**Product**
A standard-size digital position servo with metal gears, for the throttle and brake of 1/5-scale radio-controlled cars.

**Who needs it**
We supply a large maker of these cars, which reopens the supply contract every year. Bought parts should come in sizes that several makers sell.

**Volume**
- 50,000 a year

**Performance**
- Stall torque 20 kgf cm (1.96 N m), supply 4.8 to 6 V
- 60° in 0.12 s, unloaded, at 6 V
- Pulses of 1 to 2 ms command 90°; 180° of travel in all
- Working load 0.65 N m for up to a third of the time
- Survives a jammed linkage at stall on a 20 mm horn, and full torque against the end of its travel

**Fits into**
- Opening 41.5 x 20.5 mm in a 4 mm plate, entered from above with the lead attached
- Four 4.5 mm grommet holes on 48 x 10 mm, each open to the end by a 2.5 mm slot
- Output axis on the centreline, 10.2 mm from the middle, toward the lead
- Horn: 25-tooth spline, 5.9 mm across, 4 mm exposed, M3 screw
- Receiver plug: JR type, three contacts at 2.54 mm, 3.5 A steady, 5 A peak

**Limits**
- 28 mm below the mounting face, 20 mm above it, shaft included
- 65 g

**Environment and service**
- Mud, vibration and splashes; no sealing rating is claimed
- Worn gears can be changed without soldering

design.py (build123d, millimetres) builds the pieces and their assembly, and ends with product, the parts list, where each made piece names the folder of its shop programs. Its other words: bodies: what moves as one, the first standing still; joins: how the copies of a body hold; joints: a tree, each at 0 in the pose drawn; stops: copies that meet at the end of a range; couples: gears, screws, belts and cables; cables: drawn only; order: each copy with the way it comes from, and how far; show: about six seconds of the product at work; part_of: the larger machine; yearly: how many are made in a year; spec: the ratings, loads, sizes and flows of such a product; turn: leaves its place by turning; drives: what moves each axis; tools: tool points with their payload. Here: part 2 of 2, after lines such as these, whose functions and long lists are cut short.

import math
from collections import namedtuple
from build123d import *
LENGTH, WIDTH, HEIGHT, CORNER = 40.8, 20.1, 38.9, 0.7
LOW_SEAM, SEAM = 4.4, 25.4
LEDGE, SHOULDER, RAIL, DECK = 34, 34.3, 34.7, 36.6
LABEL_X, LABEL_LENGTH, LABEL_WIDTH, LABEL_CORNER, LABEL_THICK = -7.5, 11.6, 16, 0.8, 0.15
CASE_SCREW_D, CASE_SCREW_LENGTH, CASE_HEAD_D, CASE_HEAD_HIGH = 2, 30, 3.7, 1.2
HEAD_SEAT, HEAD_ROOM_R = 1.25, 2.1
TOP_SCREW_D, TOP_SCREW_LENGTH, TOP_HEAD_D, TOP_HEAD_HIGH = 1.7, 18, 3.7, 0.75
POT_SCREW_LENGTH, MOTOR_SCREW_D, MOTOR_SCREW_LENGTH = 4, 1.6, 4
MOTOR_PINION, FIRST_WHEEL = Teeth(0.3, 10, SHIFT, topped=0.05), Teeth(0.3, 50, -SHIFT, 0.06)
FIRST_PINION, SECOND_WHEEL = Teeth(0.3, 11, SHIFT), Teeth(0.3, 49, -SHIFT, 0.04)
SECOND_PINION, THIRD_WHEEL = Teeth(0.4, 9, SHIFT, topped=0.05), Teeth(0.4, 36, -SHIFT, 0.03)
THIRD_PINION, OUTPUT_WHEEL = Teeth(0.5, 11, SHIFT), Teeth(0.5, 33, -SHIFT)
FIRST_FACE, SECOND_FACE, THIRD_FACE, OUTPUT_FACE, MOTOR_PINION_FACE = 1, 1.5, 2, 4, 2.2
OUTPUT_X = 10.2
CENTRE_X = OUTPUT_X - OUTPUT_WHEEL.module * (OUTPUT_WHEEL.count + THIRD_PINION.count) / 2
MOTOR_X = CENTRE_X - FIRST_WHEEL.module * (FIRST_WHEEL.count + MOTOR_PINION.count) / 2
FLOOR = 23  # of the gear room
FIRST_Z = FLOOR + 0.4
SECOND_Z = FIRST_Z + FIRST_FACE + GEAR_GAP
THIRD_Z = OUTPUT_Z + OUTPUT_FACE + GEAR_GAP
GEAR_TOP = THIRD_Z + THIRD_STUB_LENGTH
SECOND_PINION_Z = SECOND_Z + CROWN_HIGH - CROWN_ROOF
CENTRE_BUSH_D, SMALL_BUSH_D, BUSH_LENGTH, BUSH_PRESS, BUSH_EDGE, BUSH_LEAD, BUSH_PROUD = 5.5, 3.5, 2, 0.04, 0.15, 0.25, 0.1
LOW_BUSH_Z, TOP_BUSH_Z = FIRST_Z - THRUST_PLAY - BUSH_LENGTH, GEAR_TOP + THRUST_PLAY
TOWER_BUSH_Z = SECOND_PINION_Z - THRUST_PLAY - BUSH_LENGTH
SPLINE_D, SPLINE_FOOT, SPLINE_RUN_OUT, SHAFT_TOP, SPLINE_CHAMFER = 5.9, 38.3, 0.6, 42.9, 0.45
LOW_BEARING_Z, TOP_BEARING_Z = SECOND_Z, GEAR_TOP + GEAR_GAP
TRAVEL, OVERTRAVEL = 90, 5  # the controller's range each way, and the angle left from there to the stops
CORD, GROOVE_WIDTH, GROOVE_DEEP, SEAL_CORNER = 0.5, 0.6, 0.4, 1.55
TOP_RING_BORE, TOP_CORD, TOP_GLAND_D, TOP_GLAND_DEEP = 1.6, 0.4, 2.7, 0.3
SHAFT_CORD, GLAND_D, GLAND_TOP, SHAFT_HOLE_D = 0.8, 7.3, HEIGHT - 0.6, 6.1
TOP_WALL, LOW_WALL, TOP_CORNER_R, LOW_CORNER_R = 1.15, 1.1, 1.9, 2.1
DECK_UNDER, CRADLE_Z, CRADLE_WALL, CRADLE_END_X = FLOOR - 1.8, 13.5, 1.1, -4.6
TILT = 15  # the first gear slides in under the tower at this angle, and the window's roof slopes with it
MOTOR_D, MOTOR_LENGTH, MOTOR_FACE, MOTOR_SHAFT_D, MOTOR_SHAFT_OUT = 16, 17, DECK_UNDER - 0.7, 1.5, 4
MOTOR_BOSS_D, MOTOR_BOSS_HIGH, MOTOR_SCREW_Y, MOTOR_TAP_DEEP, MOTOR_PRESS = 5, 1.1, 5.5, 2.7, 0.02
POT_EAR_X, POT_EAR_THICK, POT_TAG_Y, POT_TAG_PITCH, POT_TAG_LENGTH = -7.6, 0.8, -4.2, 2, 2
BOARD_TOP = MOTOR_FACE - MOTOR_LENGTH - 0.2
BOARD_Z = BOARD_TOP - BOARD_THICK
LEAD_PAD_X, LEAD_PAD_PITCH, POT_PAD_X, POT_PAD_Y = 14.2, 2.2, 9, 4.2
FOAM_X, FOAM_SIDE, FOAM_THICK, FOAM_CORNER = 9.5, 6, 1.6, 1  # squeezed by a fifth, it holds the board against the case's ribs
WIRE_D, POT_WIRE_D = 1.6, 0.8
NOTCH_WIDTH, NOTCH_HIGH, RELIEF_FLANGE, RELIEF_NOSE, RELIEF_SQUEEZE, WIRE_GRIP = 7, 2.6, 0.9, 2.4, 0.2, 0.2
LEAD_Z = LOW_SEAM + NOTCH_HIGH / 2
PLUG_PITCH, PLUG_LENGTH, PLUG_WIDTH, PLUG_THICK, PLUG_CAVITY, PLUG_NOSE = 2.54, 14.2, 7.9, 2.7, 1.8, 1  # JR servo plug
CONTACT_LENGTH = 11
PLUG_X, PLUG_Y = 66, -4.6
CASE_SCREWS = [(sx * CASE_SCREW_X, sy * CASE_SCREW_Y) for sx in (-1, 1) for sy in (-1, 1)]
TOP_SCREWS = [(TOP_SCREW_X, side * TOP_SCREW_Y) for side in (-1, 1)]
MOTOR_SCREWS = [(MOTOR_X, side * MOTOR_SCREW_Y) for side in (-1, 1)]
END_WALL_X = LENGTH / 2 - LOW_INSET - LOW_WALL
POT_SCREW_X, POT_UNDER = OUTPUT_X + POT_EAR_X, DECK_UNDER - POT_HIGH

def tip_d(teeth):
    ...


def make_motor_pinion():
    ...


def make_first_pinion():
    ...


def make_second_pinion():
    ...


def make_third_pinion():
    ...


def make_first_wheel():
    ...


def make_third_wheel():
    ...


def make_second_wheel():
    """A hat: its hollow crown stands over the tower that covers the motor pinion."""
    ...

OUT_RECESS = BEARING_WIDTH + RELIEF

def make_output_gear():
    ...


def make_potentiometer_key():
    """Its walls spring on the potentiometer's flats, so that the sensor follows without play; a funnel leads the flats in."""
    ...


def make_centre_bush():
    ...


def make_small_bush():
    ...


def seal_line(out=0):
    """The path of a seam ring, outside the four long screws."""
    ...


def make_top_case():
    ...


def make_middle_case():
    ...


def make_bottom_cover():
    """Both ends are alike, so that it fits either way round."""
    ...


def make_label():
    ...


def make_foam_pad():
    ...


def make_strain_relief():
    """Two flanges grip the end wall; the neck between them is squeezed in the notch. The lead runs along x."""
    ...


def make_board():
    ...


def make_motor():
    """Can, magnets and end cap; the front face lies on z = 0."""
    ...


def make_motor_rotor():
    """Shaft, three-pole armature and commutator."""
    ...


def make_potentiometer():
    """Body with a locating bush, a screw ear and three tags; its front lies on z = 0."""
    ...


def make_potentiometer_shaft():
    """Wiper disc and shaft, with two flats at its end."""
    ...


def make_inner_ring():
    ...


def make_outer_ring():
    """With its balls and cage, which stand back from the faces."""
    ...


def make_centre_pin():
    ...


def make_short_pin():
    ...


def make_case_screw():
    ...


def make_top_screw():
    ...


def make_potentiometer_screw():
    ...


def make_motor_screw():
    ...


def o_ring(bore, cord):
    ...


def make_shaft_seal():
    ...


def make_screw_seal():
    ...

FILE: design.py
def make_top_screw_seal():
    return o_ring(TOP_RING_BORE, TOP_CORD)


def make_seam_seal():
    """An O-ring, as it lies in its groove."""
    path = seal_line().wire()
    with BuildPart() as ring:
        with BuildSketch(Plane(path @ 0, z_dir=path % 0)):
            Circle(CORD / 2)
        sweep(path=path)
    return ring.part


def make_plug():
    """JR housing; the wires enter at x = 0, and two bevelled edges key it."""
    with BuildPart() as plug:
        Box(PLUG_LENGTH, PLUG_WIDTH, PLUG_THICK, align=(Align.MIN, Align.CENTER, Align.CENTER))
        chamfer(plug.edges().filter_by(Axis.X).group_by(Axis.Z)[0], 0.5)
        with GridLocations(0, PLUG_PITCH, 1, 3):
            Box(PLUG_LENGTH - PLUG_NOSE, PLUG_CAVITY, PLUG_CAVITY, align=(Align.MIN, Align.CENTER, Align.CENTER), mode=Mode.SUBTRACT)
            Box(PLUG_LENGTH, 0.9, 0.9, align=(Align.MIN, Align.CENTER, Align.CENTER), mode=Mode.SUBTRACT)
        with Locations((PLUG_LENGTH - 5, 0, PLUG_THICK / 2)):
            with GridLocations(0, PLUG_PITCH, 1, 3):
                Box(3, 1.4, 1, mode=Mode.SUBTRACT)
    return plug.part


def make_plug_contact():
    """A crimped box socket for a 0.64 square pin."""
    with BuildPart() as contact:
        Box(CONTACT_LENGTH, PLUG_CAVITY, PLUG_CAVITY, align=(Align.MAX, Align.CENTER, Align.CENTER))
        Box(6, 0.7, 0.7, align=(Align.MAX, Align.CENTER, Align.CENTER), mode=Mode.SUBTRACT)
    return contact.part


if __name__ == "__main__":
    centre_bush, small_bush, inner_ring, outer_ring = make_centre_bush(), make_small_bush(), make_inner_ring(), make_outer_ring()
    seam_seal, screw_seal, top_screw_seal = make_seam_seal(), make_screw_seal(), make_top_screw_seal()
    case_screw, top_screw, motor_screw, contact = make_case_screw(), make_top_screw(), make_motor_screw(), make_plug_contact()
    HALF_TURN, OVER = (0, 0, 180), (180, 0, 0)
    assembly = Compound(children=[
        Location((0, 0, 0)) * make_middle_case(),  # Middle case-1
        Location((0, 0, 0)) * make_top_case(),  # Top case-1
        Location((0, 0, 0)) * make_bottom_cover(),  # Bottom cover-1
        Location((LABEL_X, 0, DECK - LABEL_THICK)) * make_label(),  # Label-1
        Location((OUTPUT_X, 0, LOW_BEARING_Z)) * make_output_gear(),  # Output gear-1
        Location((OUTPUT_X, 0, LOW_BEARING_Z + OUT_RECESS)) * make_potentiometer_key(),  # Potentiometer key-1
        *[Location((OUTPUT_X, 0, z)) * inner_ring for z in (LOW_BEARING_Z, TOP_BEARING_Z)],  # Bearing inner ring
        *[Location((OUTPUT_X, 0, z)) * outer_ring for z in (LOW_BEARING_Z, TOP_BEARING_Z)],  # Bearing outer ring
        Location((CENTRE_X, 0, GEAR_TOP), OVER) * make_third_pinion(),  # Third pinion-1
        Location((CENTRE_X, 0, THIRD_Z)) * make_third_wheel(),  # Third wheel-1
        Location((MOTOR_X, 0, SECOND_PINION_Z), HALF_TURN) * make_second_pinion(),  # Second pinion-1
        Location((MOTOR_X, 0, SECOND_Z), HALF_TURN) * make_second_wheel(),  # Second wheel-1
        Location((CENTRE_X, 0, FIRST_Z), HALF_TURN) * make_first_pinion(),  # First pinion-1
        Location((CENTRE_X, 0, FIRST_Z), HALF_TURN) * make_first_wheel(),  # First wheel-1
        Location((MOTOR_X, 0, MOTOR_FACE + MOTOR_SHAFT_OUT - MOTOR_PINION_FACE), (0, 0, 180 / MOTOR_PINION.count)) * make_motor_pinion(),  # Motor pinion-1
        Location((CENTRE_X, 0, LOW_BUSH_Z)) * centre_bush,  # Centre bush-1
        Location((CENTRE_X, 0, TOP_BUSH_Z + BUSH_LENGTH), OVER) * centre_bush,  # Centre bush-2
        Location((MOTOR_X, 0, TOWER_BUSH_Z)) * small_bush,  # Small bush-1
        Location((MOTOR_X, 0, TOP_BUSH_Z + BUSH_LENGTH), OVER) * small_bush,  # Small bush-2
        Location((CENTRE_X, 0, LOW_BUSH_Z)) * make_centre_pin(),  # Centre pin-1
        Location((MOTOR_X, 0, TOWER_BUSH_Z)) * make_short_pin(),  # Short pin-1
        Location((MOTOR_X, 0, MOTOR_FACE)) * make_motor(),  # Motor-1
        Location((MOTOR_X, 0, MOTOR_FACE)) * make_motor_rotor(),  # Motor rotor-1
        *[Location((x, y, FLOOR)) * motor_screw for x, y in MOTOR_SCREWS],  # Motor screw
        Location((OUTPUT_X, 0, DECK_UNDER)) * make_potentiometer(),  # Potentiometer-1
        Location((OUTPUT_X, 0, DECK_UNDER)) * make_potentiometer_shaft(),  # Potentiometer shaft-1
        Location((POT_SCREW_X, 0, POT_UNDER), OVER) * make_potentiometer_screw(),  # Potentiometer screw-1
        Location((0, 0, BOARD_Z)) * make_board(),  # Board-1
        Location((FOAM_X, 0, BOARD_Z - FOAM_THICK)) * make_foam_pad(),  # Foam pad-1
        Location((END_WALL_X, 0, LEAD_Z)) * make_strain_relief(),  # Strain relief-1
        *[Location((0, 0, z)) * seam_seal for z in (LOW_SEAM - GROOVE_DEEP / 2, SEAM - GROOVE_DEEP / 2)],  # Seam seal
        Location((OUTPUT_X, 0, GLAND_TOP - SHAFT_CORD / 2)) * make_shaft_seal(),  # Shaft seal-1
        *[Location((x, y, HEAD_SEAT + GROOVE_DEEP / 2)) * screw_seal for x, y in CASE_SCREWS],  # Screw seal
        *[Location((x, y, HEAD_SEAT), OVER) * case_screw for x, y in CASE_SCREWS],  # Case screw
        *[Location((x, y, DECK - TOP_GLAND_DEEP / 2)) * top_screw_seal for x, y in TOP_SCREWS],  # Top screw seal
        *[Location((x, y, DECK), (0, 0, 45)) * top_screw for x, y in TOP_SCREWS],  # Top screw
        Location((PLUG_X, PLUG_Y, PLUG_THICK / 2)) * make_plug(),  # Plug-1
        *[Location((PLUG_X + PLUG_LENGTH - PLUG_NOSE, PLUG_Y + k * PLUG_PITCH, PLUG_THICK / 2)) * contact for k in (1, 0, -1)],  # Plug contact
    ])


def copies(name, count):
    return [f"{name}-{k + 1}" for k in range(count)]


def forming_thread(diameter, pitch, length):
    return [{"male": True, "d": diameter, "pitch": -pitch, "from": [0, 0, 0], "to": [0, 0, -length]}]


def spindle(name, x, z):
    return {"name": name, "type": "hinge", "on": "case", "moves": name, "at": [x, 0, z], "axis": [0, 0, 1]}


def lead_wire(k, finish):
    """One wire of the flat lead, from its pad through the strain relief to its contact."""
    y, lying = k * WIRE_D, PLUG_THICK / 2
    return {"d": WIRE_D, "finish": finish, "through": [
        ["case", [LEAD_PAD_X, k * LEAD_PAD_PITCH, BOARD_TOP + WIRE_D / 2], [1, 0, 0.7]],
        ["case", [END_WALL_X - RELIEF_FLANGE, y, LEAD_Z], [1, 0, 0]],
        ["case", [END_WALL_X + LOW_WALL + RELIEF_FLANGE + RELIEF_NOSE, y, LEAD_Z], [1, 0, 0]],
        ["case", [32, y - 1.6, 3.8], [1, -0.13, -0.13]],
        ["case", [54, y - 3.9, 1.5], [1, -0.09, -0.05]],
        ["case", [PLUG_X, PLUG_Y + k * PLUG_PITCH, lying], [1, 0, 0]],
        ["case", [PLUG_X + PLUG_LENGTH - PLUG_NOSE - CONTACT_LENGTH, PLUG_Y + k * PLUG_PITCH, lying], [1, 0, 0]]]}


def sensor_wire(k, finish):
    """From a tag of the potentiometer to its hole in the board. Folded twice, it is long enough for motor and board to come out below in one piece."""
    tag_x, tag_z, pad_x = OUTPUT_X + k * POT_TAG_PITCH, POT_UNDER - POT_TAG_LENGTH, POT_PAD_X + k * POT_TAG_PITCH
    bend, turn, near_x, far_x, z = 3.5, POT_PAD_Y / 2, 2.5, 15, 9 - k
    return {"d": POT_WIRE_D, "finish": finish, "through": [
        ["case", [tag_x, POT_TAG_Y, tag_z], [0, 0, -1]],
        ["case", [tag_x - bend, POT_TAG_Y, z], [-1, 0, 0]],
        ["case", [near_x, POT_TAG_Y, z], [-1, 0, 0]],
        ["case", [near_x - turn, POT_TAG_Y / 2, z], [0, 1, 0]],
        ["case", [near_x, 0, z], [1, 0, 0]],
        ["case", [far_x, 0, z], [1, 0, 0]],
        ["case", [far_x + turn, POT_PAD_Y / 2, z], [0, 1, 0]],
        ["case", [far_x, POT_PAD_Y, z], [-1, 0, 0]],
        ["case", [pad_x + bend, POT_PAD_Y, z], [-1, 0, 0]],
        ["case", [pad_x, POT_PAD_Y, BOARD_TOP], [0, 0, -1]]]}


ABOVE, BELOW = [0, 0, 1], [0, 0, -1]
CASE_PLASTIC = {"material": "PA6-GF30", "finish": "#38322f plastic"}
GEAR_STEEL = {"material": "case-hardening steel 16MnCr5", "finish": "steel"}
BRASS = {"material": "brass C360", "finish": "brass"}
MOTOR = "brushed DC motor 16 x 17, wound to order, 6 V, 25500 rpm, 0.77 ohm, 2.14 mN m per A"
POT = "servo potentiometer 5k linear, 11 mm, 220 degrees, flatted 3 mm shaft"
BEARING = "ball bearing MR126, 6 x 12 x 3"
PLUG = "JR servo plug, 3 crimp sockets at 2.54 mm, 3.5 A steady, 5 A peak"

product = {
    "name": "Standard-size digital metal-gear servo, 20 kgf cm",
    "yearly": 50000,
    "pieces": {
        "Middle case": {"folder": "middle_case", **CASE_PLASTIC},
        "Top case": {"folder": "top_case", **CASE_PLASTIC},
        "Bottom cover": {"folder": "bottom_cover", **CASE_PLASTIC},
        "Label": {"folder": "label", "material": "PET", "finish": "#1b1a22 plastic"},
        "Output gear": {"folder": "output_gear", "material": "stainless steel 420", "finish": "stainless steel"},
        "Potentiometer key": {"folder": "potentiometer_key", "material": "acetal (POM)", "finish": "white plastic"},
        "Third pinion": {"folder": "third_pinion", **GEAR_STEEL},
        "Third wheel": {"folder": "third_wheel", **GEAR_STEEL},
        "Second pinion": {"folder": "second_pinion", **GEAR_STEEL},
        "Second wheel": {"folder": "second_wheel", **BRASS},
        "First pinion": {"folder": "first_pinion", **GEAR_STEEL},
        "First wheel": {"folder": "first_wheel", **BRASS},
        "Motor pinion": {"folder": "motor_pinion", **GEAR_STEEL},
        "Centre bush": {"folder": "centre_bush", **BRASS},
        "Small bush": {"folder": "small_bush", **BRASS},
        "Board": {"folder": "board", "material": "FR4", "finish": "green plastic"},
        "Foam pad": {"folder": "foam_pad", "material": "foam", "finish": "black foam"},
        "Strain relief": {"folder": "strain_relief", "material": "rubber NBR", "finish": "black rubber"},
        "Motor": {"bought": MOTOR, "material": "steel", "finish": "zinc steel", "grams": 11,
                  "threads": [{"male": False, "d": MOTOR_SCREW_D, "pitch": 0.35, "from": [0, y, 0], "to": [0, y, -MOTOR_TAP_DEEP]} for _, y in MOTOR_SCREWS]},
        "Motor rotor": {"bought": MOTOR, "material": "steel", "finish": "copper", "grams": 6},
        "Potentiometer": {"bought": POT, "material": "PBT-GF30", "finish": "dark blue plastic", "grams": 1.1},
        "Potentiometer shaft": {"bought": POT, "material": "brass", "finish": "nickel", "grams": 0.6},
        "Bearing inner ring": {"bought": BEARING, "material": "bearing steel 100Cr6", "finish": "ground steel", "grams": 0.4},
        "Bearing outer ring": {"bought": BEARING, "material": "bearing steel 100Cr6", "finish": "ground steel", "grams": 0.9},
        "Centre pin": {"bought": "hardened dowel pin 2 m6 x 14, steel, ISO 8734, length within 0.1", "material": "hardened steel, 60 HRC", "finish": "ground steel", "grams": 0.34},
        "Short pin": {"bought": "hardened pin 1.5 x 9.8, ground needle, DIN 5402", "material": "hardened steel, 60 HRC", "finish": "ground steel", "grams": 0.13},
        "Case screw": {"bought": "thread-forming pan head screw 2 x 30, cross recess, black zinc", "material": "steel", "finish": "blackened steel", "grams": 0.75,
                       "threads": forming_thread(CASE_SCREW_D, 0.6, CASE_SCREW_LENGTH)},
        "Top screw": {"bought": "thread-forming wafer head screw 1.7 x 18, cross recess, black zinc", "material": "steel", "finish": "blackened steel", "grams": 0.3,
                      "threads": forming_thread(TOP_SCREW_D, 0.5, TOP_SCREW_LENGTH)},
        "Potentiometer screw": {"bought": "thread-forming pan head screw 1.7 x 4, cross recess, zinc", "material": "steel", "finish": "zinc steel", "grams": 0.12,
                                "threads": forming_thread(TOP_SCREW_D, 0.5, POT_SCREW_LENGTH)},
        "Motor screw": {"bought": "ISO7045 M1.6x4"},
        "Seam seal": {"bought": "O-ring 34 x 0.5, NBR", "material": "rubber NBR", "finish": "black rubber", "grams": 0.03},
        "Shaft seal": {"bought": "ORING 6x0.8", "material": "rubber NBR"},
        "Screw seal": {"bought": "ORING 2x0.5", "material": "rubber NBR"},
        "Top screw seal": {"bought": "ORING 1.6x0.4", "material": "rubber NBR"},
        "Plug": {"bought": PLUG, "material": "PA6", "finish": "black plastic", "grams": 0.25},
        "Plug contact": {"bought": PLUG, "material": "brass", "finish": "gold", "grams": 0.08},
    },
    "bodies": {
        "case": ["Middle case-1"],
        "output": ["Output gear-1", "Potentiometer key-1", "Bearing outer ring-1", "Bearing inner ring-2", "Potentiometer shaft-1"],
        "third gear": ["Third pinion-1", "Third wheel-1"],
        "second gear": ["Second pinion-1", "Second wheel-1"],
        "first gear": ["First pinion-1", "First wheel-1"],
        "rotor": ["Motor rotor-1", "Motor pinion-1"],
    },
    "joins": [
        ["Motor pinion-1", "Motor rotor-1", "press"],
        ["First pinion-1", "First wheel-1", "press"],
        ["Second pinion-1", "Second wheel-1", "press"],
        ["Third pinion-1", "Third wheel-1", "press"],
        ["Potentiometer key-1", "Output gear-1", "press"],
        ["Potentiometer shaft-1", "Potentiometer key-1", "press"],
        ["Bearing outer ring-1", "Output gear-1", "press"],
        ["Bearing outer ring-2", "Top case-1", "press"],
        ["Centre bush-1", "Middle case-1", "press"],
        ["Small bush-1", "Middle case-1", "press"],
        ["Centre bush-2", "Top case-1", "press"],
        ["Small bush-2", "Top case-1", "press"],
        ["Board-1", "Motor-1", "solder"],
        ["Foam pad-1", "Board-1", "glue"],
        ["Label-1", "Top case-1", "glue"],
    ],
    "joints": [
        {**spindle("output", OUTPUT_X, TOP_BEARING_Z), "range": [-TRAVEL, TRAVEL]},
        spindle("third gear", CENTRE_X, THIRD_Z),
        spindle("second gear", MOTOR_X, THIRD_Z),
        spindle("first gear", CENTRE_X, FIRST_Z),
        spindle("rotor", MOTOR_X, MOTOR_FACE),
    ],
    "stops": [{"joint": "output", "at": way * (TRAVEL + OVERTRAVEL), "between": ["Output gear-1", "Top case-1"]} for way in (-1, 1)],
    "couples": [
        {"follows": "third gear", "drive": "output", "ratio": -OUTPUT_WHEEL.count / THIRD_PINION.count, "between": ["Third pinion-1", "Output gear-1"]},
        {"follows": "second gear", "drive": "third gear", "ratio": -THIRD_WHEEL.count / SECOND_PINION.count, "between": ["Second pinion-1", "Third wheel-1"]},
        {"follows": "first gear", "drive": "second gear", "ratio": -SECOND_WHEEL.count / FIRST_PINION.count, "between": ["First pinion-1", "Second wheel-1"]},
        {"follows": "rotor", "drive": "first gear", "ratio": -FIRST_WHEEL.count / MOTOR_PINION.count, "between": ["Motor pinion-1", "First wheel-1"]},
    ],
    # The controller limits the current to 4.8 A, which the motor reaches stalled on 4.8 V. Less 0.23 A of friction that gives 9.8 mN m, and 267:1 at 75% gives 1.96 N m.
    # 25500 rpm at 6 V gives 570 degrees a second. A third of stall (1.74 A) is the working load, for intermittent duty as in all servos with a plastic case.
    "drives": [{"joint": "output", "by": ["Motor-1", "Motor rotor-1"], "rated": 0.65, "peak": 1.96, "speed": 570, "brake": False}],
    # The payload is the working pull on a 20 mm horn, which comes with the vehicle; it is put on the spline's end
    "tools": [{"on": "Output gear-1", "at": [OUTPUT_X, 0, SHAFT_TOP], "payload_kg": 3.3}],
    # Rails: 4.8 to 6 V from the receiver, 4.8 A at most, by the red and brown 22 AWG wires to J1; 3.3 V, 15 mA, from regulator U2.
    # Motor: H-bridge Q1 to Q4 (5 A steady, 20 A peak at least), which drives, coasts and brakes; its two tags are soldered into the board at M1.
    # Current: shunt R6 to the comparator of controller U1, which ends each pulse at 4.8 A. Against overheating, U1 cuts back to 1 A
    # after 2 s of stall, and whenever the current of the last 30 s passes 1.14 A rms (1 W in the winding, a rise of about 50 K).
    # Potentiometer: 3.3 V, wiper and ground by three wires to RV1; the wiper goes to U1's converter.
    # There is no holding brake, fuse or stop button: the vehicle's switch cuts the supply.
    # Command: pulses of 3 to 6 V by the orange wire to U1, 1 to 2 ms for 90 degrees. U1's program is loaded at pad TP1 and is not written here
    "cables": [
        lead_wire(1, "#7a4126 plastic"), lead_wire(0, "#e2401c plastic"), lead_wire(-1, "#f7a21f plastic"),
        sensor_wire(-1, "black plastic"), sensor_wire(0, "white plastic"), sensor_wire(1, "red plastic"),
    ],
    # The lead is threaded through the strain relief and all wires are soldered while the board lies outside; the two then go in together.
    # Soldering, and greasing teeth and pins before the top goes on, are no steps here
    "order": [
        {"put": ["Middle case-1"]},
        {"put": ["Centre bush-1", "Small bush-1"], "from": ABOVE, "travel": 12},
        {"group": "motor", "steps": [{"put": ["Motor-1", "Motor rotor-1"]}, {"put": ["Motor pinion-1"], "from": ABOVE, "travel": 6}]},
        {"put": ["@motor"], "from": BELOW, "travel": 28},
        {"put": copies("Motor screw", 2), "from": ABOVE, "travel": 16},
        {"put": ["Potentiometer-1", "Potentiometer shaft-1"], "from": BELOW, "travel": 32},
        {"put": ["Potentiometer screw-1"], "from": BELOW, "travel": 24},
        {"group": "first gear", "steps": [{"put": ["First wheel-1"]}, {"put": ["First pinion-1"], "from": ABOVE, "travel": 5}]},
        {"put": ["@first gear"], "turn": {"at": [CENTRE_X - tip_d(FIRST_WHEEL) / 2, 0, FIRST_Z + FIRST_FACE], "axis": [0, -1, 0], "angle": TILT},
         "path": [[2.2 * math.cos(math.radians(TILT)), 0, 2.2 * math.sin(math.radians(TILT))], [0, 0, 16]]},
        {"put": ["Centre pin-1", "Short pin-1"], "from": ABOVE, "travel": 14},
        {"group": "second gear", "steps": [{"put": ["Second wheel-1"]}, {"put": ["Second pinion-1"], "from": ABOVE, "travel": 6}]},
        {"put": ["@second gear"], "from": ABOVE, "travel": 14},
        {"group": "output gear", "steps": [
            {"put": ["Output gear-1"]},
            {"put": ["Potentiometer key-1"], "from": BELOW, "travel": 8},
            {"put": ["Bearing inner ring-1", "Bearing outer ring-1"], "from": BELOW, "travel": 6}]},
        {"put": ["@output gear"], "from": ABOVE, "travel": 14},
        {"group": "third gear", "steps": [{"put": ["Third wheel-1"]}, {"put": ["Third pinion-1"], "from": BELOW, "travel": 6}]},
        {"put": ["@third gear"], "from": ABOVE, "travel": 18},
        {"put": ["Seam seal-2"], "from": ABOVE, "travel": 20},
        {"group": "top", "steps": [
            {"put": ["Top case-1"]},
            {"put": ["Centre bush-2", "Small bush-2", "Shaft seal-1"], "from": BELOW, "travel": 14},
            {"put": ["Bearing inner ring-2", "Bearing outer ring-2"], "from": BELOW, "travel": 14}]},
        {"put": ["@top"], "from": ABOVE, "travel": 22},
        {"put": copies("Top screw seal", 2), "from": ABOVE, "travel": 10},
        {"put": copies("Top screw", 2), "from": ABOVE, "travel": 26},
        {"put": ["Board-1", "Strain relief-1"], "from": BELOW, "travel": 12},
        {"put": ["Foam pad-1"], "from": BELOW, "travel": 5},
        {"group": "bottom", "steps": [
            {"put": ["Bottom cover-1"]},
            {"put": ["Seam seal-1"], "from": ABOVE, "travel": 5},
            {"put": copies("Screw seal", 4), "from": BELOW, "travel": 5}]},
        {"put": ["@bottom"], "from": BELOW, "travel": 10},
        {"put": copies("Case screw", 4), "from": BELOW, "travel": 34},
        {"put": ["Label-1"], "from": ABOVE, "travel": 10},
        {"put": ["Plug-1", *copies("Plug contact", 3)], "from": [1, 0, 0], "travel": 10},
    ],
    "show": [
        {"move": {"output": 45}, "seconds": 0.8},
        {"move": {"output": -45}, "seconds": 1.2},
        {"move": {"output": 85}, "seconds": 1.4},
        {"move": {"output": -85}, "seconds": 1.8},
        {"move": {"output": 0}, "seconds": 1},
    ],
    "part_of": "radio-controlled car",
    "spec": {
        "grams": 59,
        "size": [None, WIDTH, SHAFT_TOP],
        "volts": 6,
        # Stall on a 20 mm horn, taken as the motor would give it on 6 V without the current limit
        "loads": [{"joint": "output", "newton_metres": 2.57},
                  {"on": "Output gear-1", "newtons": 129, "way": [0, 1, 0], "at": [OUTPUT_X, 0, SHAFT_TOP - 1]}],
        "mates": [["Output gear-1", "M3"]],
    },
}
